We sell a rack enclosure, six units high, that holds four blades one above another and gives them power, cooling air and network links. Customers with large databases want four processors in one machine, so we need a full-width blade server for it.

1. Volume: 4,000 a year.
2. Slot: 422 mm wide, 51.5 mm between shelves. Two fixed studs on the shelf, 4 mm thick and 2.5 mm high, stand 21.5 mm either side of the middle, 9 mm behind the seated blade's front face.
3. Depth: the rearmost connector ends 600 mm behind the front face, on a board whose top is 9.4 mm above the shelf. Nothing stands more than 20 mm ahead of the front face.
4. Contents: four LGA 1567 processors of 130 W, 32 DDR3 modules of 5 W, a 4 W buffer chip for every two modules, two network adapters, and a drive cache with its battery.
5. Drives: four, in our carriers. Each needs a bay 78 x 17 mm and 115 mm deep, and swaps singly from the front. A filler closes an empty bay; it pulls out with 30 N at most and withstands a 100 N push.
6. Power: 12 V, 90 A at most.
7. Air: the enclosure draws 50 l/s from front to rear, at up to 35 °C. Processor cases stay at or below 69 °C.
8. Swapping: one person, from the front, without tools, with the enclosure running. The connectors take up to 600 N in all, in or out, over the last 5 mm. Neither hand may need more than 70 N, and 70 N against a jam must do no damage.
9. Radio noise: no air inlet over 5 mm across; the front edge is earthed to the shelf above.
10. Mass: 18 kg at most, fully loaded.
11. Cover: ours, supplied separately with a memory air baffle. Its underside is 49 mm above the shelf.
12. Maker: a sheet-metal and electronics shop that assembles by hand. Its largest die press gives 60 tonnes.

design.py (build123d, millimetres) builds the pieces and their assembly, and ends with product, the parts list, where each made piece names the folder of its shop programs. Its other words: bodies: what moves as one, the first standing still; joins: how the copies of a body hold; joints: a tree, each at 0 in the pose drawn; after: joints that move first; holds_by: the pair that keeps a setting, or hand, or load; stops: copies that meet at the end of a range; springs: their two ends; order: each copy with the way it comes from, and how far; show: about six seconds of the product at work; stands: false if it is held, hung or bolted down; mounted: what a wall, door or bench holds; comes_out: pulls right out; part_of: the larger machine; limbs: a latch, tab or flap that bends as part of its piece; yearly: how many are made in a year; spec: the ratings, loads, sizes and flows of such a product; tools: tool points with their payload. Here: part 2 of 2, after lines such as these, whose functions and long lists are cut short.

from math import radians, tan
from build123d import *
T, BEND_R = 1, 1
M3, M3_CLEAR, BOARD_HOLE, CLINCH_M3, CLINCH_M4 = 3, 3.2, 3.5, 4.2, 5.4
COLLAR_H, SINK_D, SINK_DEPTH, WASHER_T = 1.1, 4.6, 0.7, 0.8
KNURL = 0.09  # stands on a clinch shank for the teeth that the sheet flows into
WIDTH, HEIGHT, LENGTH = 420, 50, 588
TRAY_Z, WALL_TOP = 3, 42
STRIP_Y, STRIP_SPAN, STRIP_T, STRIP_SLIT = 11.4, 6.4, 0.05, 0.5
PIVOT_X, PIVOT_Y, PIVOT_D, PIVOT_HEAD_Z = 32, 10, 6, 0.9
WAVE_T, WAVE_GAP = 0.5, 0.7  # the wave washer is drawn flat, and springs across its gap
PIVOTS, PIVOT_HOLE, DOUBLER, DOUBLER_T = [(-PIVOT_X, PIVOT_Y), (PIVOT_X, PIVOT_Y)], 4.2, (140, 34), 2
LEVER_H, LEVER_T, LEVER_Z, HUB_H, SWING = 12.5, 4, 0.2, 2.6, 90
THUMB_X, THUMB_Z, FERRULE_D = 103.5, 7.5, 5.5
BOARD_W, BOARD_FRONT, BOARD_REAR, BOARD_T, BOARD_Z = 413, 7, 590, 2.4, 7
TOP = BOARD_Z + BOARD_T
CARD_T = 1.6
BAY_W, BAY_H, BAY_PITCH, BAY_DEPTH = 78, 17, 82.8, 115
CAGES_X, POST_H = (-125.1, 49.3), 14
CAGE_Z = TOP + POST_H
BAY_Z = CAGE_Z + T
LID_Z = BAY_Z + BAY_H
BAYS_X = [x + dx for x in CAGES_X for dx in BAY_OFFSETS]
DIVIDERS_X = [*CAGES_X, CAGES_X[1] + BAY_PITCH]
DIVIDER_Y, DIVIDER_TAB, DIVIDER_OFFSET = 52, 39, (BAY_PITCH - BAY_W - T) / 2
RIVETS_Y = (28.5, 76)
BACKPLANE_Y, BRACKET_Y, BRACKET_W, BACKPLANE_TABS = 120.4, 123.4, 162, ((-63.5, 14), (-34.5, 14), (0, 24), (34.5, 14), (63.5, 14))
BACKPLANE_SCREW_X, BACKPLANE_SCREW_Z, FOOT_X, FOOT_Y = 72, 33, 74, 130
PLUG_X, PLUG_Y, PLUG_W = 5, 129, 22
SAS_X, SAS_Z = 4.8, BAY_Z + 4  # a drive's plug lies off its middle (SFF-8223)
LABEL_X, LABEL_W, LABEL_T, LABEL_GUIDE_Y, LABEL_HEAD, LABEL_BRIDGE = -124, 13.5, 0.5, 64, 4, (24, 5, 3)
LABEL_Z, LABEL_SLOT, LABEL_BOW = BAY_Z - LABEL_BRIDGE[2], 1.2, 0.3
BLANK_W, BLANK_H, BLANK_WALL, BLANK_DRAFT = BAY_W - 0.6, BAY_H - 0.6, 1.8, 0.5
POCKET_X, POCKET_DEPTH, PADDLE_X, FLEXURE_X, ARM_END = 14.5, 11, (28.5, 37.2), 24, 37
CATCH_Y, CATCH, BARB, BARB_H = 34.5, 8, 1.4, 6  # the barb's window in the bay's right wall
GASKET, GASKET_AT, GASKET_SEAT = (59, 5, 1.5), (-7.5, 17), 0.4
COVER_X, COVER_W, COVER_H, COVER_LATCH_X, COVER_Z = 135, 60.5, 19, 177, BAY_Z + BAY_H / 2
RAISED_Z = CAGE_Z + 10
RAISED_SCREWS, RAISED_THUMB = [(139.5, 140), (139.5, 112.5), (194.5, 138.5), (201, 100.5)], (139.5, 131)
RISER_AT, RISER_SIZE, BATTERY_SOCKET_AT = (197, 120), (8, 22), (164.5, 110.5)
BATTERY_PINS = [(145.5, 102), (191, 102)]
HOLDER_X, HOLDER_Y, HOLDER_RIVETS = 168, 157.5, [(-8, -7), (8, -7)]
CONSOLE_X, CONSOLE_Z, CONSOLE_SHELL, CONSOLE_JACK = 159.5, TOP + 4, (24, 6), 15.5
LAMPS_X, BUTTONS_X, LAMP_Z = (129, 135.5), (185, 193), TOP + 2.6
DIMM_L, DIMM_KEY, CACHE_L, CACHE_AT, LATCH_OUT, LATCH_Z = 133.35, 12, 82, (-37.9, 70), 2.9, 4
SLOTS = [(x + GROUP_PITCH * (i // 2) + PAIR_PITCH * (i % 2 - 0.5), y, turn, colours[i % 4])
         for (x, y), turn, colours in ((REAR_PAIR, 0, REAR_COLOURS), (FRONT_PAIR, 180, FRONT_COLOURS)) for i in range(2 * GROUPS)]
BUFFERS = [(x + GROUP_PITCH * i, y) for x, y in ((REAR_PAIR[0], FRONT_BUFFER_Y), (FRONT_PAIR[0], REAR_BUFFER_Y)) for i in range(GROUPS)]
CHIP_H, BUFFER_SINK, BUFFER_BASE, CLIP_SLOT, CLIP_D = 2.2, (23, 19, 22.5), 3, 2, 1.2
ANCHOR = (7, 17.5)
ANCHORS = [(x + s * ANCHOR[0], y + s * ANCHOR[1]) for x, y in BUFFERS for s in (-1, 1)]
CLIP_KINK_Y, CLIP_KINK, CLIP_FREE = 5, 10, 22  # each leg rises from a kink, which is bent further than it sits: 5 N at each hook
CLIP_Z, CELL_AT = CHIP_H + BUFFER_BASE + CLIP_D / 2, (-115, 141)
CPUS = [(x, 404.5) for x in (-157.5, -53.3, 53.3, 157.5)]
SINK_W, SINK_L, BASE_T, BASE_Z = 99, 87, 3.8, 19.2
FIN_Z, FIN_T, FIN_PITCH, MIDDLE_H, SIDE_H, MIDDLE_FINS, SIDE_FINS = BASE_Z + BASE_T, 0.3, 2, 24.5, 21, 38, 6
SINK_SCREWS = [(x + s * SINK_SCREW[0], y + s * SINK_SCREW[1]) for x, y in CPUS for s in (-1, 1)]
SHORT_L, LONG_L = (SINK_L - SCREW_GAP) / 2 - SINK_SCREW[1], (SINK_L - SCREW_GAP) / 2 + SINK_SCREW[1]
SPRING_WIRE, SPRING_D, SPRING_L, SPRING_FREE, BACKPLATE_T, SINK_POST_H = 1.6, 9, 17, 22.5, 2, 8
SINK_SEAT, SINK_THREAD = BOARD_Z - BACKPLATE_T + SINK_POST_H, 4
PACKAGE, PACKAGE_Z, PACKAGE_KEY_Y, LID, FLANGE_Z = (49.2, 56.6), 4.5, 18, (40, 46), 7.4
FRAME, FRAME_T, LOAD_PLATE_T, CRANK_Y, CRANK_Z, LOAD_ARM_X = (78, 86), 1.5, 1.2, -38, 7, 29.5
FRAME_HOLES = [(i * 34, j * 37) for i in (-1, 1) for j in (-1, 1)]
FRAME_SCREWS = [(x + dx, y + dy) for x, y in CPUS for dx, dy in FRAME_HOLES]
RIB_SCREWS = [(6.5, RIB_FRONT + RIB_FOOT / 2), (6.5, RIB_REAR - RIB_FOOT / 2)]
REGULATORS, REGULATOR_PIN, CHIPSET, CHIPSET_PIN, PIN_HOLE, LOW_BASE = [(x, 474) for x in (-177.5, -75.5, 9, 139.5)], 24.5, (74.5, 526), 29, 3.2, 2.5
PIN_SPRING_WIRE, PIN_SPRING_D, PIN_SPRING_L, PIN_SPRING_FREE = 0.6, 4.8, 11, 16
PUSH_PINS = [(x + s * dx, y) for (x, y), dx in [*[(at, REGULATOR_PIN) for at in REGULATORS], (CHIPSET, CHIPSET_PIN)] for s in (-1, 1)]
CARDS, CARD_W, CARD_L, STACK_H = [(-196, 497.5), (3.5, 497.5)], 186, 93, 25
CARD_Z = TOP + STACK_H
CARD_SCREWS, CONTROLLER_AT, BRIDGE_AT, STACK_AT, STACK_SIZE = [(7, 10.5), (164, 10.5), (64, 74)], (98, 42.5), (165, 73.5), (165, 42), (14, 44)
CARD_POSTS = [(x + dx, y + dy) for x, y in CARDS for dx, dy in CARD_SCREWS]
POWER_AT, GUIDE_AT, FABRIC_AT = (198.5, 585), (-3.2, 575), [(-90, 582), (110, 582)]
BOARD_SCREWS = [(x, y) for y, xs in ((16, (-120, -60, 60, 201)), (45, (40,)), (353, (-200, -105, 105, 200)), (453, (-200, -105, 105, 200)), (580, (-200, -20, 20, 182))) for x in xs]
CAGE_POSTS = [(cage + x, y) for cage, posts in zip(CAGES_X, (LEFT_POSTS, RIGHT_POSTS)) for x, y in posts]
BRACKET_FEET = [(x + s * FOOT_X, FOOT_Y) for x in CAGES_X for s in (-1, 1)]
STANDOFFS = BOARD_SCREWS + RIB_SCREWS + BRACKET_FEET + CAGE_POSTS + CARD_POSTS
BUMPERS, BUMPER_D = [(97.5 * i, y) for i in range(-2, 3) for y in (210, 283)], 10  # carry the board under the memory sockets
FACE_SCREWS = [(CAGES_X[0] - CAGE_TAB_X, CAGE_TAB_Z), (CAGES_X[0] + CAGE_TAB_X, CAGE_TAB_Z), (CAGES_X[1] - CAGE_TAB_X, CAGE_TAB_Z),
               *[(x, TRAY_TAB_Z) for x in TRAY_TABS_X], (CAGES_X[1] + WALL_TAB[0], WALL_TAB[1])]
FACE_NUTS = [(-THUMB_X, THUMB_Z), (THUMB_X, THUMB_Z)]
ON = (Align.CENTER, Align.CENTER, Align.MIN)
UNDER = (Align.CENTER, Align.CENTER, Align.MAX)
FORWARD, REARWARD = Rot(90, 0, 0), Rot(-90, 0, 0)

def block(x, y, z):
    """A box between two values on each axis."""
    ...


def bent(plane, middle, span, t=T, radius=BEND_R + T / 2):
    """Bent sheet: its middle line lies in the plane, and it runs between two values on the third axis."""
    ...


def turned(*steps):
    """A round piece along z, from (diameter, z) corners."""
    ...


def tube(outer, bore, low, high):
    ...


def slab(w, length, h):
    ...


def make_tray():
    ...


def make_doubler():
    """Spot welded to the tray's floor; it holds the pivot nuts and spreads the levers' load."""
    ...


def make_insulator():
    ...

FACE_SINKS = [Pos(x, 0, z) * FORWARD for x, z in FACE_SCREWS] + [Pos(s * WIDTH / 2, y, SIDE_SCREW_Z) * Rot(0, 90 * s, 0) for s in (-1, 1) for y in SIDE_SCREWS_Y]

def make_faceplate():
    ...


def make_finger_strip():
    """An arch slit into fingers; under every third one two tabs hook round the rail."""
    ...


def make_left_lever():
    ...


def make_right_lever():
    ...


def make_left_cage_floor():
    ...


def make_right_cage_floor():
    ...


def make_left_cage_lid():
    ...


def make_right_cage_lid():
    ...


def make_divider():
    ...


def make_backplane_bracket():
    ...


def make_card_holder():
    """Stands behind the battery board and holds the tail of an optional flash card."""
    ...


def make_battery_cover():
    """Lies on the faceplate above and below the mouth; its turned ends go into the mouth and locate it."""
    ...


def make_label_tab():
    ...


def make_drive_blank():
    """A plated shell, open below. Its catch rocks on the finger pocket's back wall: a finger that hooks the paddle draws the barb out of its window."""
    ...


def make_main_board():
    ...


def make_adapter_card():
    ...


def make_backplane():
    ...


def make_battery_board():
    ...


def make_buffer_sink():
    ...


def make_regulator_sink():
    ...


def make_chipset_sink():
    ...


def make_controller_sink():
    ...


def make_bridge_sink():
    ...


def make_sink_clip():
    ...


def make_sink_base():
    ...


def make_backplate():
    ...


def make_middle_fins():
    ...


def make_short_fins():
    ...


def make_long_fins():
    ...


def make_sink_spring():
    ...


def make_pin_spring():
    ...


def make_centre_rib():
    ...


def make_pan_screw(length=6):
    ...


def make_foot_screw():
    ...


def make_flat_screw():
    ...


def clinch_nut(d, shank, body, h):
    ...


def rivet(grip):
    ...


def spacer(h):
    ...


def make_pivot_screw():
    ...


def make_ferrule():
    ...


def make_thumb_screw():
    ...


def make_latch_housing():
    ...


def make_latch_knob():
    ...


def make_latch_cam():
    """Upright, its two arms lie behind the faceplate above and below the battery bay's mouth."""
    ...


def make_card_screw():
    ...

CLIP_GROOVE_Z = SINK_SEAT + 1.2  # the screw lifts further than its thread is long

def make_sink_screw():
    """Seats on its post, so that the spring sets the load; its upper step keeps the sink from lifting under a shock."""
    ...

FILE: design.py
def make_e_clip():
    with BuildPart() as clip:
        add(tube(7, 3.2, 0, 0.6))
        add(block((0, 4), (-1.3, 1.3), (0, 1)), mode=Mode.SUBTRACT)
    return clip.part

def make_push_pin():
    head = CHIP_H + LOW_BASE + PIN_SPRING_L
    with BuildPart() as pin:
        add(turned((0, -BOARD_T - 2.5), (2, -BOARD_T - 2.5), (4, -BOARD_T), (2.9, -BOARD_T), (2.9, head), (5.6, head), (5.6, head + 0.8), (4, head + 1.4), (0, head + 1.4)))
        add(block((-0.5, 0.5), (-2, 2), (-BOARD_T - 3, 2)), mode=Mode.SUBTRACT)
    return pin.part


def make_anchor():
    """A soldered wire loop; the clip is drawn 0.3 into its bar, as it presses there."""
    bar = CLIP_Z + (ANCHOR[1] - CLIP_KINK_Y) * tan(radians(CLIP_KINK)) + CLIP_D / 2 + 0.4 - 0.3
    with BuildPart() as anchor:
        with BuildLine(Plane.YZ) as path:
            FilletPolyline((-2.5, 0), (-2.5, bar), (2.5, bar), (2.5, 0), radius=1)
        with BuildSketch(Plane(path.line @ 0, z_dir=path.line % 0)):
            Circle(0.4)
        sweep()
        Box(3.2, 7.6, 1, align=ON)
    return anchor.part


def memory_socket(card, key):
    end = card / 2 + LATCH_OUT
    with BuildPart() as socket:
        Box(6.2, 2 * end, 5.5, align=ON)
        with GridLocations(0, 2 * end - 2, 1, 2):
            Box(7, 7, 15, align=ON)
        add(block((-0.75, 0.75), (-card / 2 - 0.2, card / 2 + 0.2), (2.4, 15)), mode=Mode.SUBTRACT)
        add([block((-2.3, 2.3), (s * (card / 2 + 0.2), s * (end + 3)), (0.6, 15)) for s in (-1, 1)], mode=Mode.SUBTRACT)
        add(block((-0.75, 0.75), (key - 0.7, key + 0.7), (2.4, 5.5)))
    return socket.part


def make_latch():
    """Ejector of a memory socket, about its pivot; +y points away from the module."""
    with BuildPart() as latch:
        with BuildSketch(Plane.YZ):
            Polygon((-2.2, -1.6), (1.3, -1.6), (1.3, 11.5), (2.9, 13), (2.9, 17.6), (-3.8, 17.6), (-3.8, 15.4), (-1.7, 15.4), (-1.7, 0), align=None)
        extrude(amount=2.25, both=True)
        add(block((-0.75, 0.75), (-4, -0.5), (6, 15.4)), mode=Mode.SUBTRACT)
    return latch.part


def make_cache_module():
    with BuildPart() as module:
        Box(1, CACHE_L, 27, align=ON)
        with Locations((0, 0, 16)):
            with GridLocations(0, 14, 1, 5):
                Box(3.4, 10, 12)
        add([block((-1, 1), (s * (CACHE_L / 2 - 2), s * CACHE_L), (16.8, 19.8)) for s in (-1, 1)] + [block((-1, 1), (3, 5), (0, 4))], mode=Mode.SUBTRACT)
    return module.part


def package_keys(r):
    return [Pos(s * PACKAGE[0] / 2, PACKAGE_KEY_Y) * Solid.make_cylinder(r, 6) for s in (-1, 1)]


def make_cpu_socket():
    with BuildPart() as socket:
        Box(55, 63, 6, align=ON)
        with Locations((0, 0, PACKAGE_Z)):
            Box(PACKAGE[0] + 0.2, PACKAGE[1] + 0.2, 2, align=ON, mode=Mode.SUBTRACT)
        Box(11, 19, 6, align=ON, mode=Mode.SUBTRACT)
        add(package_keys(1))
    return socket.part


def make_processor():
    with BuildPart() as chip:
        Box(*PACKAGE, 1.5, align=ON)
        add(package_keys(1.2), mode=Mode.SUBTRACT)
        Box(LID[0] + 6, LID[1] + 6, FLANGE_Z - PACKAGE_Z, align=ON)
        Box(*LID, BASE_Z - TOP - PACKAGE_Z, align=ON)
    return chip.part


def make_load_frame():
    """Its rear wall hinges the load plate and keeps the air from passing under the sink; two lugs bear the lever, and a hook keeps it down."""
    (w, length), top = FRAME, BASE_Z - TOP - 0.5
    with BuildPart() as frame:
        with BuildSketch():
            Rectangle(w, length)
            Rectangle(57, 65, mode=Mode.SUBTRACT)
            with Locations(*FRAME_HOLES):
                Circle(1.7, mode=Mode.SUBTRACT)
        extrude(amount=FRAME_T)
        add(block((-w / 2, w / 2), (length / 2 - FRAME_T, length / 2), (0, top)))
        add(block((-15.2, 15.2), (length / 2 - FRAME_T, length / 2), (FLANGE_Z - 1.6, FLANGE_Z - 0.2)), mode=Mode.SUBTRACT)
        add([block((s * 13.7, s * 15.2), (CRANK_Y - 3, CRANK_Y + 3), (0, top)) for s in (-1, 1)])
        with Locations(Pos(0, CRANK_Y, CRANK_Z) * Rot(0, 90, 0)):
            Cylinder(1.05, w, mode=Mode.SUBTRACT)
        add([block((LOAD_ARM_X + 1.2, LOAD_ARM_X + 2.7), (20, 26), (0, top)), block((LOAD_ARM_X - 0.5, LOAD_ARM_X + 2.7), (20, 26), (CRANK_Z + 1, top))])
    return frame.part


def make_load_plate():
    """Presses the flange of the processor's lid; one tongue lies in the frame's wall, the other under the lever's crank."""
    t, level = LOAD_PLATE_T, FLANGE_Z + LOAD_PLATE_T / 2
    with BuildPart() as plate:
        with BuildSketch(Plane.XY.offset(FLANGE_Z)):
            Rectangle(54, 62)
            Rectangle(LID[0] + 1, LID[1] + 1, mode=Mode.SUBTRACT)
        extrude(amount=t)
        add(bent(Plane.YZ, [(30, level), (35, level), (38, FLANGE_Z - 0.2 - t / 2), (FRAME[1] / 2 + 1, FLANGE_Z - 0.2 - t / 2)], (-15, 15), t, t))
        add(bent(Plane.YZ, [(-30, level), (-33.5, level), (-33.5, CRANK_Z - 3.5 - t / 2), (CRANK_Y - 2, CRANK_Z - 3.5 - t / 2)], (-7, 7), t, t))
    return plate.part


def make_load_lever():
    crank = [(-18, 0), (-13, 0), (-9, -2.5), (9, -2.5), (13, 0), (LOAD_ARM_X, 0)]
    with BuildPart() as lever:
        with BuildLine() as path:
            FilletPolyline(*[(x, CRANK_Y, CRANK_Z + dz) for x, dz in crank], (LOAD_ARM_X, 31, CRANK_Z), radius=2)
        with BuildSketch(Plane(path.line @ 0, z_dir=path.line % 0)):
            Circle(1)
        sweep()
    return lever.part


def shrouded(w, length, h, depth):
    """The half of a connector that takes the other one."""
    with BuildPart() as socket:
        Box(w, length, h, align=ON)
        with Locations((0, 0, h - depth)):
            Box(w - 2, length - 2, depth, align=ON, mode=Mode.SUBTRACT)
    return socket.part


def stack_plug(w, length):
    with BuildPart() as plug:
        Box(w, length, 4, align=UNDER)
        Box(w - 2.2, length - 2.2, 8, align=UNDER)
    return plug.part

def make_backplane_plug():
    with BuildPart() as plug:
        add(block((-PLUG_W / 2, PLUG_W / 2), (BACKPLANE_Y - PLUG_Y, 5), (11, 24.5)))
        add(block((1.1 - PLUG_W / 2, PLUG_W / 2 - 1.1), (-3.9, 3.9), (7, 11)))
        with Locations((0, 2.5, 24.5)):
            with GridLocations(3.6, 2.2, 5, 2):
                Cylinder(0.7, 2, mode=Mode.SUBTRACT)
    return plug.part


def make_sas_socket():  # SFF-8482, 29 contacts
    with BuildPart() as socket:
        Box(42, 6, 8.5, align=ON)
        add(block((-17, 17), (-0.65, 0.65), (3.5, 9)), mode=Mode.SUBTRACT)
    return socket.part


def make_battery_socket():
    with BuildPart() as socket:
        add([block((-15, 15), (-9, -1), (0, 6)), block((-17, 17), (-1, 5), (0, 4))])
        add(block((-12, 12), (-9, -4), (2.2, 3.8)), mode=Mode.SUBTRACT)
        with Locations((0, 2, 4)):
            with GridLocations(2, 0, 12, 1):
                Box(0.8, 5, 1.6, mode=Mode.SUBTRACT)
    return socket.part


def make_console_socket():
    with BuildPart() as socket:
        add(block((-18, 18), (T, 15), (TOP - CONSOLE_Z, 4)))
        with BuildSketch(Plane.XZ.offset(-T)):
            RectangleRounded(*CONSOLE_SHELL, 1.5)
            RectangleRounded(CONSOLE_SHELL[0] - 1, CONSOLE_SHELL[1] - 1, 1, mode=Mode.SUBTRACT)
            Rectangle(19, 1.6)
            with GridLocations(2 * CONSOLE_JACK, 0, 2, 1):
                Circle(1.8)
                Circle(1.1, mode=Mode.SUBTRACT)
        extrude(amount=4.5)
    return socket.part


def panel_part(proud):
    """A right-angle lamp or button, its stem in the faceplate."""
    with BuildPart() as part:
        add(block((-3, 3), (3, 14), (TOP - LAMP_Z, 3)))
        with Locations(Pos(0, 3, 0) * FORWARD):
            Cylinder(1.45, 3 + proud, align=ON)
    return part.part


def make_cell_holder():
    with BuildPart() as holder:
        Box(23, 6.5, 9, align=ON)
        Box(6, 4, 15, align=ON)  # a contact on each face of the cell
        add(block((-10.1, 10.1), (-1.6, 1.6), (2, 15)), mode=Mode.SUBTRACT)
    return holder.part


def make_power_connector():
    with BuildPart() as connector:
        Box(15, 30, 15, align=ON)
        with Locations((0, 15, 7.5)):
            with GridLocations(3.4, 0, 4, 1):
                Box(1.2, 20, 10, mode=Mode.SUBTRACT)
        with Locations((0, 0, 15)):
            with GridLocations(0, 7, 1, 4):
                Box(11, 3, 2, mode=Mode.SUBTRACT)
    return connector.part


def make_fabric_connector():
    with BuildPart() as connector:
        Box(40, 26, 14, align=ON)
        with Locations((0, 13, 7)):
            with GridLocations(4, 0, 9, 1):
                Box(1, 10, 10, mode=Mode.SUBTRACT)
    return connector.part


def make_guide_socket():
    with BuildPart() as guide:
        Box(7.5, 38, 15, align=ON)
        chamfer(guide.edges().filter_by(Axis.Y).group_by(Axis.Z)[-1], 1)
        with Locations(Pos(0, 19, 9) * REARWARD):
            CounterSinkHole(2.1, 3.6, 24, 60)
    return guide.part


def at(places, z=TOP):
    return [Pos(x, y, z) for x, y in places]


def on_cards(place, z):
    return [Pos(x + place[0], y + place[1], z) for x, y in CARDS]


def latch_places(x, y, card):
    return [Pos(x, y, TOP) * Rot(0, 0, turn) * Pos(0, card / 2 + LATCH_OUT, LATCH_Z) for turn in (0, 180)]


def latches(colour):
    return [place for x, y, _, c in SLOTS if c == colour for place in latch_places(x, y, DIMM_L)]


def fin_places(y, inner, turns):
    return [Pos(*cpu, FIN_Z) * Rot(0, 0, turn) * Pos(inner, y, 0) * Location(Plane.YZ) for cpu in CPUS for turn in turns]


if __name__ == "__main__":
    standoff, pan_screw, flat_screw, latch = tube(CLINCH_M3, M3, 0, 4), make_pan_screw(), make_flat_screw(), make_latch()
    card_screw, rail_x = make_card_screw(), (MIDDLE_FINS - 1) * FIN_PITCH / 2 + FIN_T / 2
    side_x = rail_x + FIN_PITCH - FIN_T
    card_top, raised_top = CARD_Z + CARD_T, RAISED_Z + CARD_T
    thumbs = [Pos(s * THUMB_X, -LEVER_T, THUMB_Z) * FORWARD for s in (-1, 1)]
    cover_latch = Pos(COVER_LATCH_X, -T, COVER_Z) * FORWARD
    cages = at([(x, 0) for x in CAGES_X], 0)

    def placed(piece, places):
        return [place * piece for place in places]

    assembly = Compound(children=[
        Pos(0, 0, 0) * make_tray(),  # Tray-1
        *placed(standoff, at(STANDOFFS, TRAY_Z)),  # Tray standoff
        Pos(0, 0, TRAY_Z + T) * make_doubler(),  # Doubler-1
        *placed(clinch_nut(4, CLINCH_M4, 7.9, 2), at(PIVOTS, TRAY_Z + T + DOUBLER_T)),  # Pivot nut
        *placed(turned((0, 0), (BUMPER_D, 0), (8.4, -3), (0, -3)), [place * Rot(180, 0, 0) for place in at(BUMPERS, TRAY_Z + T)]),  # Board bumper
        *placed(turned((0, -0.4), (4.2, -0.4), (4.2, 0), (M3 + KNURL, 0), (M3 + KNURL, T), (M3, T), (M3, 4.5), (2, 5), (0, 5)), at(BATTERY_PINS, CAGE_Z)),  # Locating pin
        Pos(0, 0, TRAY_Z + T) * make_insulator(),  # Insulator-1
        Pos(0, 0, 0) * make_faceplate(),  # Faceplate-1
        Pos(0, STRIP_Y, HEIGHT) * make_finger_strip(),  # Finger strip-1
        *placed(clinch_nut(M3, CLINCH_M3, 6.3, 1.5), [Pos(x, T, z) * REARWARD for x, z in FACE_NUTS]),  # Face nut
        *placed(flat_screw, FACE_SINKS),  # Face screw

        Pos(*PIVOTS[0], LEVER_Z) * make_left_lever(),  # Left lever-1
        Pos(*PIVOTS[1], LEVER_Z) * make_right_lever(),  # Right lever-1
        *placed(tube(12, 6.4, 0, WAVE_T), at(PIVOTS, PIVOT_HEAD_Z)),  # Wave washer
        *placed(make_pivot_screw(), at(PIVOTS, 0)),  # Pivot screw
        *placed(make_ferrule(), thumbs),  # Lever ferrule
        *placed(make_thumb_screw(), thumbs),  # Lever thumbscrew
        Pos(0, 0, BOARD_Z) * make_main_board(),  # Main board-1
        *placed(pan_screw, at(BOARD_SCREWS)),  # Board screw
        *placed(make_foot_screw(), at(RIB_SCREWS + BRACKET_FEET, TOP + T)),  # Foot screw
        *placed(memory_socket(DIMM_L, DIMM_KEY), [Pos(x, y, TOP) * Rot(0, 0, turn) for x, y, turn, _ in SLOTS]),  # Memory socket
        *placed(latch, latches("Black")),  # Black latch
        *placed(latch, latches("White")),  # White latch
        *placed(latch, latches("Yellow")),  # Yellow latch
        *placed(latch, latches("Blue")),  # Blue latch
        Pos(*CACHE_AT, TOP) * memory_socket(CACHE_L, 4),  # Cache socket-1
        *placed(latch, latch_places(*CACHE_AT, CACHE_L)),  # Cache latch
        Pos(*CACHE_AT, TOP + 2.4) * make_cache_module(),  # Cache module-1
        *placed(slab(19, 19, CHIP_H), at(BUFFERS)),  # Memory buffer
        *placed(make_buffer_sink(), at(BUFFERS, TOP + CHIP_H)),  # Buffer sink
        *placed(make_sink_clip(), at(BUFFERS, TOP + CLIP_Z)),  # Sink clip
        *placed(make_anchor(), at(ANCHORS)),  # Clip anchor
        *placed(make_cpu_socket(), at(CPUS)),  # Processor socket
        *placed(make_processor(), at(CPUS, TOP + PACKAGE_Z)),  # Processor
        *placed(make_load_frame(), at(CPUS)),  # Load frame
        *placed(make_load_plate(), at(CPUS)),  # Load plate
        *placed(make_load_lever(), at(CPUS)),  # Load lever
        *placed(pan_screw, at(FRAME_SCREWS, TOP + FRAME_T)),  # Frame screw
        *placed(make_backplate(), at(CPUS, BOARD_Z - BACKPLATE_T)),  # Backplate
        *placed(standoff, at(FRAME_SCREWS, BOARD_Z - BACKPLATE_T)),  # Frame post
        *placed(tube(CLINCH_M3, M3, 0, SINK_POST_H), at(SINK_SCREWS, BOARD_Z - BACKPLATE_T)),  # Sink post
        *placed(make_sink_base(), at(CPUS, BASE_Z)),  # Sink base
        *placed(make_middle_fins(), fin_places(-SINK_L / 2, -rail_x, (0,))),  # Middle fins
        *placed(make_short_fins(), fin_places(SINK_L / 2 - SHORT_L, side_x, (0, 180))),  # Short fins
        *placed(make_long_fins(), fin_places(-SINK_L / 2, side_x, (0, 180))),  # Long fins
        *placed(make_sink_spring(), at(SINK_SCREWS, FIN_Z)),  # Sink spring
        *placed(make_sink_screw(), at(SINK_SCREWS, 0)),  # Sink screw
        *placed(make_e_clip(), at(SINK_SCREWS, CLIP_GROOVE_Z)),  # Screw clip
        Pos(0, 0, 0) * make_centre_rib(),  # Centre rib-1
        *placed(slab(38, 16, CHIP_H), at(REGULATORS)),  # Regulator
        *placed(make_regulator_sink(), at(REGULATORS, TOP + CHIP_H)),  # Regulator sink
        Pos(*CHIPSET, TOP) * slab(37.5, 37.5, CHIP_H),  # Chipset-1
        Pos(*CHIPSET, TOP + CHIP_H) * make_chipset_sink(),  # Chipset sink-1
        *placed(make_pin_spring(), at(PUSH_PINS, TOP + CHIP_H + LOW_BASE)),  # Pin spring
        *placed(make_push_pin(), at(PUSH_PINS)),  # Push pin
        Pos(*POWER_AT, TOP) * make_power_connector(),  # Power connector-1
        *placed(make_fabric_connector(), at(FABRIC_AT)),  # Fabric connector
        Pos(*GUIDE_AT, TOP) * make_guide_socket(),  # Guide socket-1
        Pos(CONSOLE_X, 0, CONSOLE_Z) * make_console_socket(),  # Console socket-1
        *placed(panel_part(0), at([(x, 0) for x in LAMPS_X], LAMP_Z)),  # Status lamp
        *placed(panel_part(1), at([(x, 0) for x in BUTTONS_X], LAMP_Z)),  # Button
        Pos(*CELL_AT, TOP) * make_cell_holder(),  # Cell holder-1
        Pos(*CELL_AT, TOP + 12) * FORWARD * tube(20, 0, -1.6, 1.6),  # Coin cell-1
        *placed(spacer(STACK_H), at(CARD_POSTS)),  # Card post
        *placed(shrouded(*STACK_SIZE, STACK_H - 4, 4), on_cards(STACK_AT, TOP)),  # Stack socket
        *placed(make_adapter_card(), on_cards((0, 0), CARD_Z)),  # Adapter card
        *placed(stack_plug(*STACK_SIZE), on_cards(STACK_AT, CARD_Z)),  # Stack plug
        *placed(slab(35, 35, CHIP_H), on_cards(CONTROLLER_AT, card_top)),  # Network controller
        *placed(make_controller_sink(), on_cards(CONTROLLER_AT, card_top + CHIP_H)),  # Controller sink
        *placed(slab(15, 15, CHIP_H), on_cards(BRIDGE_AT, card_top)),  # Link chip
        *placed(make_bridge_sink(), on_cards(BRIDGE_AT, card_top + CHIP_H)),  # Bridge sink
        *placed(card_screw, at(CARD_POSTS, card_top) + at([RAISED_THUMB], raised_top)),  # Card screw
        *placed(spacer(POST_H), at(CAGE_POSTS)),  # Cage post
        *placed(flat_screw, at(CAGE_POSTS, BAY_Z)),  # Cage screw
        Pos(CAGES_X[0], 0, CAGE_Z) * make_left_cage_floor(),  # Left cage floor-1
        Pos(CAGES_X[1], 0, CAGE_Z) * make_right_cage_floor(),  # Right cage floor-1
        Pos(CAGES_X[0], 0, LID_Z) * make_left_cage_lid(),  # Left cage lid-1
        Pos(CAGES_X[1], 0, LID_Z) * make_right_cage_lid(),  # Right cage lid-1
        *placed(make_divider(), [Pos(x + s * DIVIDER_OFFSET, DIVIDER_Y, BAY_Z + BAY_H / 2) * Rot(0, 0, -90 * s) * FORWARD for x in DIVIDERS_X for s in (-1, 1)]),  # Divider
        *placed(rivet(BAY_H + 2 * T), at([(x, y) for x in DIVIDERS_X for y in RIVETS_Y], LID_Z + T)),  # Cage rivet
        Pos(LABEL_X, 0, LABEL_Z) * make_label_tab(),  # Label tab-1
        *placed(make_backplane_bracket(), cages),  # Backplane bracket
        *placed(standoff, [cage * Pos(s * BACKPLANE_SCREW_X, BRACKET_Y + T, BACKPLANE_SCREW_Z) * FORWARD for cage in cages for s in (-1, 1)]),  # Backplane standoff
        *placed(make_backplane(), [cage * Pos(0, BACKPLANE_Y, 0) * FORWARD for cage in cages]),  # Backplane
        *placed(pan_screw, [cage * Pos(s * BACKPLANE_SCREW_X, BACKPLANE_Y - CARD_T, BACKPLANE_SCREW_Z) * FORWARD for cage in cages for s in (-1, 1)]),  # Backplane screw
        *placed(make_sas_socket(), [Pos(x + SAS_X, BACKPLANE_Y - CARD_T, SAS_Z) * FORWARD for x in BAYS_X]),  # Drive socket
        *placed(make_backplane_plug(), at([(x + PLUG_X, PLUG_Y) for x in CAGES_X])),  # Backplane plug
        *placed(shrouded(PLUG_W, 10, 11, 4), at([(x + PLUG_X, PLUG_Y) for x in CAGES_X])),  # Backplane header
        *placed(make_drive_blank(), at([(x, 0) for x in BAYS_X], BAY_Z)),  # Drive blank
        *placed(slab(*GASKET), at([(x + GASKET_AT[0], GASKET_AT[1]) for x in BAYS_X], BAY_Z + BLANK_H - GASKET_SEAT)),  # Blank gasket
        *placed(tube(CLINCH_M3, M3, 0, RAISED_Z - CAGE_Z), at([*RAISED_SCREWS, RAISED_THUMB], CAGE_Z)),  # Shelf standoff
        Pos(0, 0, RAISED_Z) * make_battery_board(),  # Battery board-1
        *placed(pan_screw, at(RAISED_SCREWS, raised_top)),  # Shelf screw
        Pos(*BATTERY_SOCKET_AT, raised_top) * make_battery_socket(),  # Battery socket-1
        Pos(*RISER_AT, TOP) * shrouded(*RISER_SIZE, RAISED_Z - TOP - 4, 4),  # Riser socket-1
        Pos(*RISER_AT, RAISED_Z) * stack_plug(*RISER_SIZE),  # Riser plug-1
        Pos(HOLDER_X, HOLDER_Y, BAY_Z) * make_card_holder(),  # Card holder-1
        *placed(rivet(2 * T), at([(HOLDER_X + x, HOLDER_Y + y) for x, y in HOLDER_RIVETS], BAY_Z + T)),  # Holder rivet
        Pos(COVER_X, 0, COVER_Z) * make_battery_cover(),  # Battery cover-1
        cover_latch * make_latch_housing(),  # Latch housing-1
        cover_latch * make_latch_knob(),  # Latch knob-1
        cover_latch * make_latch_cam(),  # Latch cam-1
    ])


def each(name, count, first=1):
    return [f"{name}-{n}" for n in range(first, first + count)]


def made(name, material, finish, **more):
    return {name: {"folder": name.lower().replace(" ", "_"), "material": material, "finish": finish, **more}}


def bought(name, sold_as, finish, material=None, **more):
    return {name: {"bought": sold_as, "finish": finish, **({"material": material} if material else {}), **more}}


def thread(male, start, end, d=M3, pitch=0.5):
    return {"male": male, "d": d, "pitch": pitch, "from": [0, 0, start], "to": [0, 0, end]}


def joined(copies, hosts, how):
    """Joins the copies to their hosts, an equal share to each."""
    return [[copy, hosts[i * len(hosts) // len(copies)], how] for i, copy in enumerate(copies)]


def put(copies, way=(0, 0, 1), travel=40, **more):
    return {"put": [copies] if isinstance(copies, str) else copies, "from": list(way), "travel": travel, **more}


def group(name, steps, way=(0, 0, 1), travel=60):
    return [{"group": name, "steps": steps}, put("@" + name, way, travel)]


STEEL, ZINC, ALUMINIUM, SOCKET, FRONT, REAR, BELOW = "galvanised steel DX51D", "zinc steel", "aluminium 6063-T6", "PBT-GF30 V0", (0, -1, 0), (0, 1, 0), (0, 0, -1)
DIMM, MINI_DIMM = "DDR3 DIMM socket, 240 contacts, with two ejector latches", "mini-DIMM socket, 244 contacts, with two ejector latches"
LEVER_SCREW_NAME, COVER_LATCH = "captive panel screw M3 x 7.5, press-in, knob 11", "quarter-turn latch with sprung detent, press-in, knob 9, two-armed cam"
LOADER, LOADER_PARTS = "loading mechanism for LGA 1567: frame, hinged load plate and lever, 450 N", ("Load frame", "Load plate", "Load lever")
COLOURS = {"Black": "#26262a plastic", "White": "#eeeadc plastic", "Yellow": "#e8cc5a plastic", "Blue": "#3d68c8 plastic"}
LATCHES = [each(f"{colour} latch", 2, 2 * [s[3] for s in SLOTS[:i]].count(colour) + 1) for i, (*_, colour) in enumerate(SLOTS)]

SOLDERED = {"Memory socket": len(SLOTS), "Cache socket": 1, "Memory buffer": len(BUFFERS), "Clip anchor": len(ANCHORS), "Processor socket": 4, "Regulator": 4, "Chipset": 1,
            "Power connector": 1, "Fabric connector": 2, "Guide socket": 1, "Console socket": 1, "Status lamp": 2, "Button": 2, "Cell holder": 1, "Stack socket": 2,
            "Backplane header": 2, "Riser socket": 1}
SIDES = (("left", "Left lever-1", 1, -1), ("right", "Right lever-1", 2, 1))
UNSCREWED, ARM_SWING, LATCH_SWING, QUARTER = -2880, 6, 30, 90
LABEL_TRAVEL = BACKPLANE_Y - CARD_T - LABEL_HEAD - LABEL_GUIDE_Y - LABEL_BRIDGE[1] / 2

product = {
    "name": "Full-width four-socket blade server",
    "yearly": 4000,
    "part_of": "blade enclosure",
    "stands": False,
    "mounted": ["Tray-1"],
    "pieces": {
        **{name: piece for sheet in ("Tray", "Doubler", "Faceplate", "Left cage floor", "Right cage floor", "Left cage lid", "Right cage lid", "Divider", "Backplane bracket",
                                     "Card holder", "Battery cover", "Centre rib") for name, piece in made(sheet, STEEL, ZINC).items()},
        **made("Insulator", "PC V0", "black plastic", flexible=True),
        **made("Label tab", "PC V0", "white plastic", flexible=True),
        **made("Finger strip", "stainless spring steel 301", "stainless steel", flexible=True),
        **made("Left lever", "zinc", "#3c4c58 paint"),
        **made("Right lever", "zinc", "#3c4c58 paint"),
        **made("Drive blank", "PC-ABS V0", "nickel"),
        **made("Main board", "FR4", "#1f7a4c plastic"),
        **made("Adapter card", "FR4", "#4a7a58 plastic"),
        **made("Backplane", "FR4", "#1f7a4c plastic"),
        **made("Battery board", "FR4", "#3a8a3c plastic"),
        **made("Buffer sink", ALUMINIUM, "aluminium"),
        **made("Regulator sink", ALUMINIUM, "aluminium"),
        **made("Chipset sink", ALUMINIUM, "aluminium"),
        **made("Controller sink", ALUMINIUM, "black anodised aluminium"),
        **made("Bridge sink", ALUMINIUM, "black anodised aluminium"),
        **made("Sink clip", "stainless spring steel 301", "stainless steel", flexible=True),
        **made("Sink base", "copper", "nickel"),
        **made("Middle fins", "aluminium 1050-H14", "nickel"),
        **made("Short fins", "aluminium 1050-H14", "nickel"),
        **made("Long fins", "aluminium 1050-H14", "nickel"),
        **made("Sink spring", "spring steel", "steel"),
        **made("Pin spring", "stainless steel 304", "stainless steel"),
        **made("Backplate", "steel DC01", "black paint"),
        **{name: {"bought": size} for size, names in {
            "STANDOFF M3x4": ("Tray standoff", "Backplane standoff", "Frame post"), "STANDOFF M3x8": ("Sink post",), "STANDOFF M3x10": ("Shelf standoff",), "CLINCH M3": ("Face nut",),
            "CLINCH M4": ("Pivot nut",), "ISO7045 M3x6": ("Board screw", "Backplane screw", "Shelf screw", "Frame screw"), "DIN6799 3.2": ("Screw clip",), "DIN137 M6": ("Wave washer",),
            "FOOT 10x3": ("Board bumper",)}.items() for name in names},
        **bought("Foot screw", "pan head screw M3 x 8 with captive spring washer", ZINC, "steel", threads=[thread(True, 0, WASHER_T - 8)]),
        **bought("Face screw", "countersunk screw M3 x 4, small head 4.6", ZINC, "steel", threads=[thread(True, -0.8, -4)]),
        **bought("Cage screw", "countersunk screw M3 x 4, small head 4.6", ZINC, "steel", threads=[thread(True, -0.8, -4)]),
        **bought("Pivot screw", "low-head shoulder screw M4 x 6, shoulder 6 x 2.1, with locking patch", "stainless steel", "stainless steel", threads=[thread(True, TRAY_Z, TRAY_Z + 6, 4, 0.7)]),
        **bought("Sink screw", "heat sink shoulder screw M3 x 4, shoulders 4.5 and 5.4, with clip groove", "nickel", "steel", threads=[thread(True, SINK_SEAT, SINK_SEAT - SINK_THREAD)]),
        **bought("Card screw", "captive board thumbscrew M3 x 6", "nickel", "steel", threads=[thread(True, 0, -6)]),
        **bought("Lever ferrule", LEVER_SCREW_NAME, "stainless steel", "stainless steel"),
        **bought("Lever thumbscrew", LEVER_SCREW_NAME, "stainless steel", "stainless steel", threads=[thread(True, -3, -7.5)]),
        **{name: piece for part in ("Latch housing", "Latch knob", "Latch cam") for name, piece in bought(part, COVER_LATCH, "stainless steel", "stainless steel").items()},
        **{name: piece for part in LOADER_PARTS for name, piece in bought(part, LOADER, "stainless steel", "stainless steel").items()},
        **bought("Blank gasket", "conductive fabric-over-foam EMI gasket 5 x 1.5, self-adhesive, V0", "#8a8c8e plastic", "foam"),
        **bought("Card post", f"hexagon spacer M3 x {STACK_H}, male-female", ZINC, "steel", threads=[thread(True, 0, -6), thread(False, STACK_H, STACK_H - 7)]),
        **bought("Cage post", f"hexagon spacer M3 x {POST_H}, male-female", ZINC, "steel", threads=[thread(True, 0, -6), thread(False, POST_H, POST_H - 7)]),
        **bought("Cage rivet", "tubular rivet 2.5 x 21", ZINC, "steel", set=True),
        **bought("Holder rivet", "tubular rivet 2.5 x 4", ZINC, "steel", set=True),
        **bought("Locating pin", "self-clinching pin 3 x 5", ZINC, "steel"),
        **bought("Push pin", "heat sink push pin 3 mm", "#eeeadc plastic", "PA6 V0", flexible=True),
        **bought("Clip anchor", "solder anchor for heat sink clips, 5 wide, 9 high", "#4a4a48 paint", "steel"),
        **bought("Memory socket", DIMM, "#2a2828 plastic", SOCKET, grams=9),
        **{name: piece for colour, finish in COLOURS.items() for name, piece in bought(f"{colour} latch", DIMM, finish, SOCKET).items()},
        **bought("Cache socket", MINI_DIMM, "#2a2828 plastic", SOCKET, grams=6),
        **bought("Cache latch", MINI_DIMM, COLOURS["White"], SOCKET),
        **bought("Cache module", "RAID cache module, mini-DIMM 82 mm, 2 W", "#3a3a26 plastic", "FR4", grams=10),
        **bought("Memory buffer", "memory buffer chip, BGA 19 x 19, 4 W", "black plastic", grams=2),
        **bought("Processor socket", "processor socket LGA 1567", "black plastic", SOCKET, grams=40),
        **bought("Processor", "server processor LGA 1567, 130 W", "nickel", "copper", grams=55),
        **bought("Regulator", "multiphase power stage module 38 x 16, 12 V to 1.2 V, loss 10 W", "black plastic", grams=6),

        **bought("Chipset", "I/O hub chip, BGA 37.5 x 37.5, 20 W", "black plastic", grams=9),
        **bought("Network controller", "network controller chip, BGA 35 x 35, 10 W", "black plastic", grams=8),
        **bought("Link chip", "link retimer chip, BGA 15 x 15, 2 W", "black plastic", grams=1),
        **bought("Power connector", "right-angle blind-mate power receptacle, 4 blades and a short sense pin, 12 V 120 A, lead-in 1.5", "#38383c plastic", SOCKET, grams=25),
        **bought("Fabric connector", "right-angle backplane receptacle, 9 wafers, lead-in 1", "#38383c plastic", SOCKET, grams=20),
        **bought("Guide socket", "backplane guide module for a 4 mm pin", "#8a8c8e paint", "zinc"),
        **bought("Console socket", "right-angle D-shell socket, 36 contacts", "nickel", "steel", grams=12),
        **bought("Status lamp", "LED 3 mm green in a right-angle holder", "#3a6a40 plastic", SOCKET),
        **bought("Button", "right-angle tactile switch", "#d8d4c0 plastic", SOCKET),
        **bought("Cell holder", "upright spring clip for a CR2032", "black plastic", SOCKET),
        **bought("Coin cell", "CR2032 coin cell", "stainless steel", grams=3),
        **bought("Stack socket", "mezzanine connector, 200 contacts, 25 mm stack, receptacle", "black plastic", SOCKET, grams=14),
        **bought("Stack plug", "mezzanine connector, 200 contacts, plug", "black plastic", SOCKET),
        **bought("Riser socket", "board stacking connector, 40 contacts, 24 mm stack, receptacle", "black plastic", SOCKET),
        **bought("Riser plug", "board stacking connector, 40 contacts, plug", "black plastic", SOCKET),
        **bought("Backplane header", "upright board connector, 40 contacts", "black plastic", SOCKET),
        **bought("Backplane plug", "right-angle shielded board connector, 40 contacts", "#dcdcdc plastic", SOCKET),
        **bought("Drive socket", "SAS drive receptacle SFF-8482, upright", "black plastic", SOCKET),
        **bought("Battery socket", "right-angle battery connector, 12 contacts", "#38383c plastic", SOCKET),
    },
    "bodies": {
        "frame": ["Tray-1"],
        **{f"{side} lever": [lever, f"Lever ferrule-{n}"] for side, lever, n, _ in SIDES},
        **{f"{side} thumbscrew": [f"Lever thumbscrew-{n}"] for side, _, n, _ in SIDES},
        **{f"blank {n}": [f"Drive blank-{n}", f"Blank gasket-{n}"] for n in (1, 2, 3, 4)},
        **{name: [name] for pair in LATCHES for name in pair},
        "label": ["Label tab-1"],
        "battery cover": ["Battery cover-1", "Latch housing-1"], "cover knob": ["Latch knob-1", "Latch cam-1"],
    },
    "joins": [
        ["Doubler-1", "Tray-1", "weld"],  # eight spot welds
        *joined(each("Tray standoff", len(STANDOFFS)), ["Tray-1"], "press"), *joined(each("Pivot nut", 2), ["Doubler-1"], "press"),
        *joined(each("Board bumper", len(BUMPERS)), ["Tray-1"], "glue"), *joined(each("Blank gasket", 4), each("Drive blank", 4), "glue"),
        *joined(each("Locating pin", 2) + each("Shelf standoff", 5), ["Right cage floor-1"], "press"),
        *joined(each("Face nut", 2), ["Faceplate-1"], "press"),
        *joined(each("Lever ferrule", 2), ["Left lever-1", "Right lever-1"], "press"),
        *joined(each("Sink post", 8), each("Backplate", 4), "press"), *joined(each("Frame post", 16), each("Backplate", 4), "press"),
        *joined(each("Backplane standoff", 4), each("Backplane bracket", 2), "press"),
        ["Latch housing-1", "Battery cover-1", "press"], ["Insulator-1", "Tray-1", "glue"], ["Finger strip-1", "Faceplate-1", "snap"], ["Coin cell-1", "Cell holder-1", "clamp"],
        *joined([copy for name, count in SOLDERED.items() for copy in each(name, count)], ["Main board-1"], "solder"),
        *[join for name in ("Stack plug", "Network controller", "Link chip") for join in joined(each(name, 2), each("Adapter card", 2), "solder")],
        *joined(each("Drive socket", 4), each("Backplane", 2), "solder"), *joined(each("Backplane plug", 2), each("Backplane", 2), "solder"),
        *joined(["Battery socket-1", "Riser plug-1"], ["Battery board-1"], "solder"),
        *[join for name, count in (("Middle fins", 4), ("Short fins", 8), ("Long fins", 8)) for join in joined(each(name, count), each("Sink base", 4), "solder")],
        *joined(each("Controller sink", 2), each("Network controller", 2), "glue"), *joined(each("Bridge sink", 2), each("Link chip", 2), "glue"),
        *joined(each("Backplate", 4), ["Main board-1"], "glue"),  # by an adhesive insulating film, which isn't drawn
        *joined(each("Push pin", len(PUSH_PINS)), ["Main board-1"], "snap"),
        *[[clip, anchor, how] for anchor, clip, how in joined(each("Clip anchor", len(ANCHORS)), each("Sink clip", len(BUFFERS)), "snap")],
        *joined(each("Cage rivet", 2), ["Left cage floor-1"], "stake"), *joined(each("Cage rivet", 4, 3) + each("Holder rivet", 2), ["Right cage floor-1"], "stake"),
    ],
    "limbs": [{"name": f"catch {n}", "of": f"Drive blank-{n}", "box": [[PADDLE_X[0] - 0.5, -2, -1], [BLANK_W / 2 + BARB + 0.5, ARM_END + 1, BLANK_H + 1]],
               "at": [x + PADDLE_X[0] - 0.5, POCKET_DEPTH + BLANK_WALL / 2, BAY_Z + BAY_H / 2], "axis": [0, 0, 1], "range": [0, ARM_SWING]} for n, x in enumerate(BAYS_X, 1)],
    "joints": [
        *[{"name": f"{side} lever", "type": "hinge", "on": "frame", "moves": f"{side} lever", "at": [s * PIVOT_X, PIVOT_Y, 0], "axis": [0, 0, -s], "range": [0, SWING],
           "after": {f"{side} thumbscrew": UNSCREWED}, "holds_by": [f"Wave washer-{n}", lever]} for side, lever, n, s in SIDES],
        # A thumbscrew stays captive in its lever, where its joint stands; the thread that it runs in is the face nut's
        *[{"name": f"{side} thumbscrew", "type": "screw", "on": f"{side} lever", "moves": f"{side} thumbscrew", "at": [s * THUMB_X, 0, THUMB_Z], "axis": [0, 1, 0], "pitch": 0.5,
           "range": [UNSCREWED, 0], "comes_out": True} for side, _, _, s in SIDES],
        *[{"name": f"blank {n}", "type": "slide", "on": "frame", "moves": f"blank {n}", "at": [x, 0, BAY_Z], "axis": list(FRONT), "range": [0, BAY_DEPTH + 5], "comes_out": True,
           "after": {f"catch {n}": ARM_SWING}} for n, x in enumerate(BAYS_X, 1)],
        *[{"name": name, "type": "hinge", "on": "frame", "moves": name, "at": list(place.position), "axis": [s, 0, 0], "range": [0, LATCH_SWING]}
          for pair, slot in zip(LATCHES, SLOTS) for name, place, s in zip(pair, latch_places(*slot[:2], DIMM_L), (-1, 1))],
        {"name": "label", "type": "slide", "on": "frame", "moves": "label", "at": [LABEL_X, 0, LABEL_Z], "axis": list(FRONT), "range": [0, LABEL_TRAVEL], "holds_by": ["Label tab-1", "Faceplate-1"]},
        {"name": "cover knob", "type": "hinge", "on": "battery cover", "moves": "cover knob", "at": [COVER_LATCH_X, 0, COVER_Z], "axis": list(FRONT), "range": [0, QUARTER],
         "holds_by": ["Latch housing-1", "Latch knob-1"]},
        {"name": "battery cover", "type": "slide", "on": "frame", "moves": "battery cover", "at": [COVER_LATCH_X, 0, COVER_Z], "axis": list(FRONT), "range": [0, 20], "comes_out": True,
         "after": {"cover knob": QUARTER}},
    ],
    "stops": [
        *[{"joint": f"{side} lever", "at": angle, "between": [lever, "Faceplate-1"]} for side, lever, _, _ in SIDES for angle in (0, SWING)],
        *[{"joint": f"blank {n}", "at": 0, "between": [f"Drive blank-{n}", f"{'Left' if n < 3 else 'Right'} cage floor-1"]} for n in (1, 2, 3, 4)],
        {"joint": "battery cover", "at": 0, "between": ["Battery cover-1", "Faceplate-1"]},
        {"joint": "label", "at": 0, "between": ["Label tab-1", "Backplane-1"]}, {"joint": "label", "at": LABEL_TRAVEL, "between": ["Label tab-1", "Left cage floor-1"]},
    ],
    "springs": [{"copy": name, "from": ["frame", [x, y, z]], "to": ["frame", [x, y, z + length]]}
                for spring, places, z, length in (("Sink spring", SINK_SCREWS, FIN_Z, SPRING_L), ("Pin spring", PUSH_PINS, TOP + CHIP_H + LOW_BASE, PIN_SPRING_L))
                for name, (x, y) in zip(each(spring, len(places)), places)],
    "order": [
        {"put": ["Tray-1"]}, put("Doubler-1"),
        put(each("Tray standoff", len(STANDOFFS)), BELOW, 10), put(each("Pivot nut", 2)),
        {"put": ["Insulator-1"], "path": [[0, 0, 20], [0, 620, 0]]}, put(each("Board bumper", len(BUMPERS))),
        {"group": "main board", "steps": [
            {"put": ["Main board-1"]},
            put(each("Memory socket", len(SLOTS)) + [name for pair in LATCHES for name in pair]), put(["Cache socket-1", *each("Cache latch", 2)]),
            put([copy for name, count in list(SOLDERED.items())[2:] for copy in each(name, count)]), put("Coin cell-1"),
            *[step for n in (1, 2, 3, 4) for step in group(f"backplate {n}", [{"put": [f"Backplate-{n}"]}, put(each("Sink post", 2, 2 * n - 1) + each("Frame post", 4, 4 * n - 3), BELOW, 15)], BELOW, 20)],
            *[put([f"{part}-{n}" for part in LOADER_PARTS]) for n in (1, 2, 3, 4)], put(each("Frame screw", len(FRAME_SCREWS))),
            put(each("Buffer sink", len(BUFFERS))), put(each("Sink clip", len(BUFFERS))),
            put(each("Regulator sink", 4) + ["Chipset sink-1"]), put(each("Pin spring", len(PUSH_PINS))), put(each("Push pin", len(PUSH_PINS)))]},
        {"put": ["@main board"], "path": [[0, 0, 0.5], [0, 0, 60]]},
        put(["Centre rib-1"]), put(each("Board screw", len(BOARD_SCREWS)) + each("Foot screw", len(RIB_SCREWS)) + each("Cage post", len(CAGE_POSTS)) + each("Card post", len(CARD_POSTS))),
        put("Cache module-1", aside={"Cache latch-1": [0, 3, 0], "Cache latch-2": [0, -3, 0]}),
        *group("left cage", [{"put": ["Left cage floor-1"]}, put(each("Divider", 2)), put("Left cage lid-1"), put(each("Cage rivet", 2)), put("Label tab-1", REAR, 130)]),
        *group("right cage", [{"put": ["Right cage floor-1"]}, put(each("Shelf standoff", 5) + each("Locating pin", 2), BELOW, 15), put(each("Divider", 4, 3)), put("Right cage lid-1"),
                              put("Card holder-1"), put(each("Cage rivet", 4, 3) + each("Holder rivet", 2))]),
        put(each("Cage screw", len(CAGE_POSTS))),
        *[step for n in (1, 2) for step in group(f"backplane {n}", [
            {"put": [f"Backplane bracket-{n}"]}, put(each("Backplane standoff", 2, 2 * n - 1), REAR, 10),
            *group(f"backplane board {n}", [{"put": [f"Backplane-{n}"]}, put(each("Drive socket", 2, 2 * n - 1), FRONT), put(f"Backplane plug-{n}", REAR)], BELOW, 40),
            put(each("Backplane screw", 2, 2 * n - 1), FRONT)])],
        put(each("Foot screw", len(BRACKET_FEET), len(RIB_SCREWS) + 1)),
        *group("battery board", [{"put": ["Battery board-1"]}, put("Battery socket-1"), put("Riser plug-1", BELOW)]), put(each("Shelf screw", 4) + ["Card screw-7"]),
        *group("faceplate", [{"put": ["Faceplate-1"]}, put(each("Face nut", 2), REAR), put("Finger strip-1"),
                             *group("battery cover", [{"put": ["Battery cover-1"]}, put(["Latch housing-1", "Latch knob-1"], FRONT)], FRONT), put("Latch cam-1", REAR)], FRONT),
        put(each("Face screw", len(FACE_SCREWS)), FRONT), put(each("Face screw", 2, len(FACE_SCREWS) + 1), (-1, 0, 0)), put(each("Face screw", 2, len(FACE_SCREWS) + 3), (1, 0, 0)),
        *[step for side, lever, n, _ in SIDES for step in group(f"{side} handle", [{"put": [lever]}, put([f"Lever ferrule-{n}", f"Lever thumbscrew-{n}"], FRONT)], FRONT)],
        put(each("Wave washer", 2), BELOW, 10), put(each("Pivot screw", 2), BELOW, 15),
        *[put(f"Processor-{n}", aside={f"Load plate-{n}": [0, 62, 90], f"Load lever-{n}": [0, -5, 90]}) for n in (1, 2, 3, 4)],  # plate and lever stand open
        *[step for n in (1, 2, 3, 4) for step in group(f"sink {n}", [
            {"put": [f"Sink base-{n}"]}, put([f"Middle fins-{n}", *each("Short fins", 2, 2 * n - 1), *each("Long fins", 2, 2 * n - 1)]),
            put(each("Sink spring", 2, 2 * n - 1)), put(each("Sink screw", 2, 2 * n - 1)), put(each("Screw clip", 2, 2 * n - 1), (-1, 0, 0), 10)])],
        *[step for n in (1, 2) for step in group(f"adapter {n}", [
            {"put": [f"Adapter card-{n}"]}, put(f"Stack plug-{n}", BELOW), put([f"Network controller-{n}", f"Link chip-{n}"]), put([f"Controller sink-{n}", f"Bridge sink-{n}"])])],
        put(each("Card screw", len(CARD_POSTS))),
        *[step for n in (1, 2, 3, 4) for step in group(f"blank {n}", [{"put": [f"Drive blank-{n}"]}, put(f"Blank gasket-{n}")], FRONT, BAY_DEPTH + 10)],
    ],
    "show": [
        {"light": True, "seconds": 0.5},
        {"move": {"left thumbscrew": UNSCREWED, "right thumbscrew": UNSCREWED}, "seconds": 1},
        {"move": {"left lever": SWING, "right lever": SWING}, "seconds": 1.2},
        {"move": {"catch 1": ARM_SWING, "catch 4": ARM_SWING, "cover knob": QUARTER}, "seconds": 0.3},
        {"move": {"blank 1": 80, "blank 4": 80, "battery cover": 20, "label": 30, **{name: LATCH_SWING for pair in LATCHES for name in pair}}, "seconds": 1.1},
        {"move": {"blank 1": 0, "blank 4": 0, "battery cover": 0, "label": 0, "left lever": 0, "right lever": 0}, "seconds": 1.2},
        {"move": {"catch 1": 0, "catch 4": 0, "cover knob": 0, "left thumbscrew": 0, "right thumbscrew": 0, **{name: 0 for pair in LATCHES for name in pair}}, "seconds": 0.8},
    ],
    "spec": {
        "size": [WIDTH, 616.5, 52.6], "volts": 12, "watts": 900,  # with four drives and 32 memory modules of 5 W
        "mates": [["Drive socket-1", "SFF-8482"], ["Memory socket-1", "JEDEC MO-269"]],
        "swap": {"pull": list(FRONT), "grip": "Left lever-1", "release": "left lever", "tools": False, "undo": each("Lever thumbscrew", 2)},
        "air": {"in": list(FRONT), "watts": 900, "rise": 15, "m_s": 3, "inlet": 35},
        "loads": [{"joint": "left lever", "newtons": 70}],
    },
}
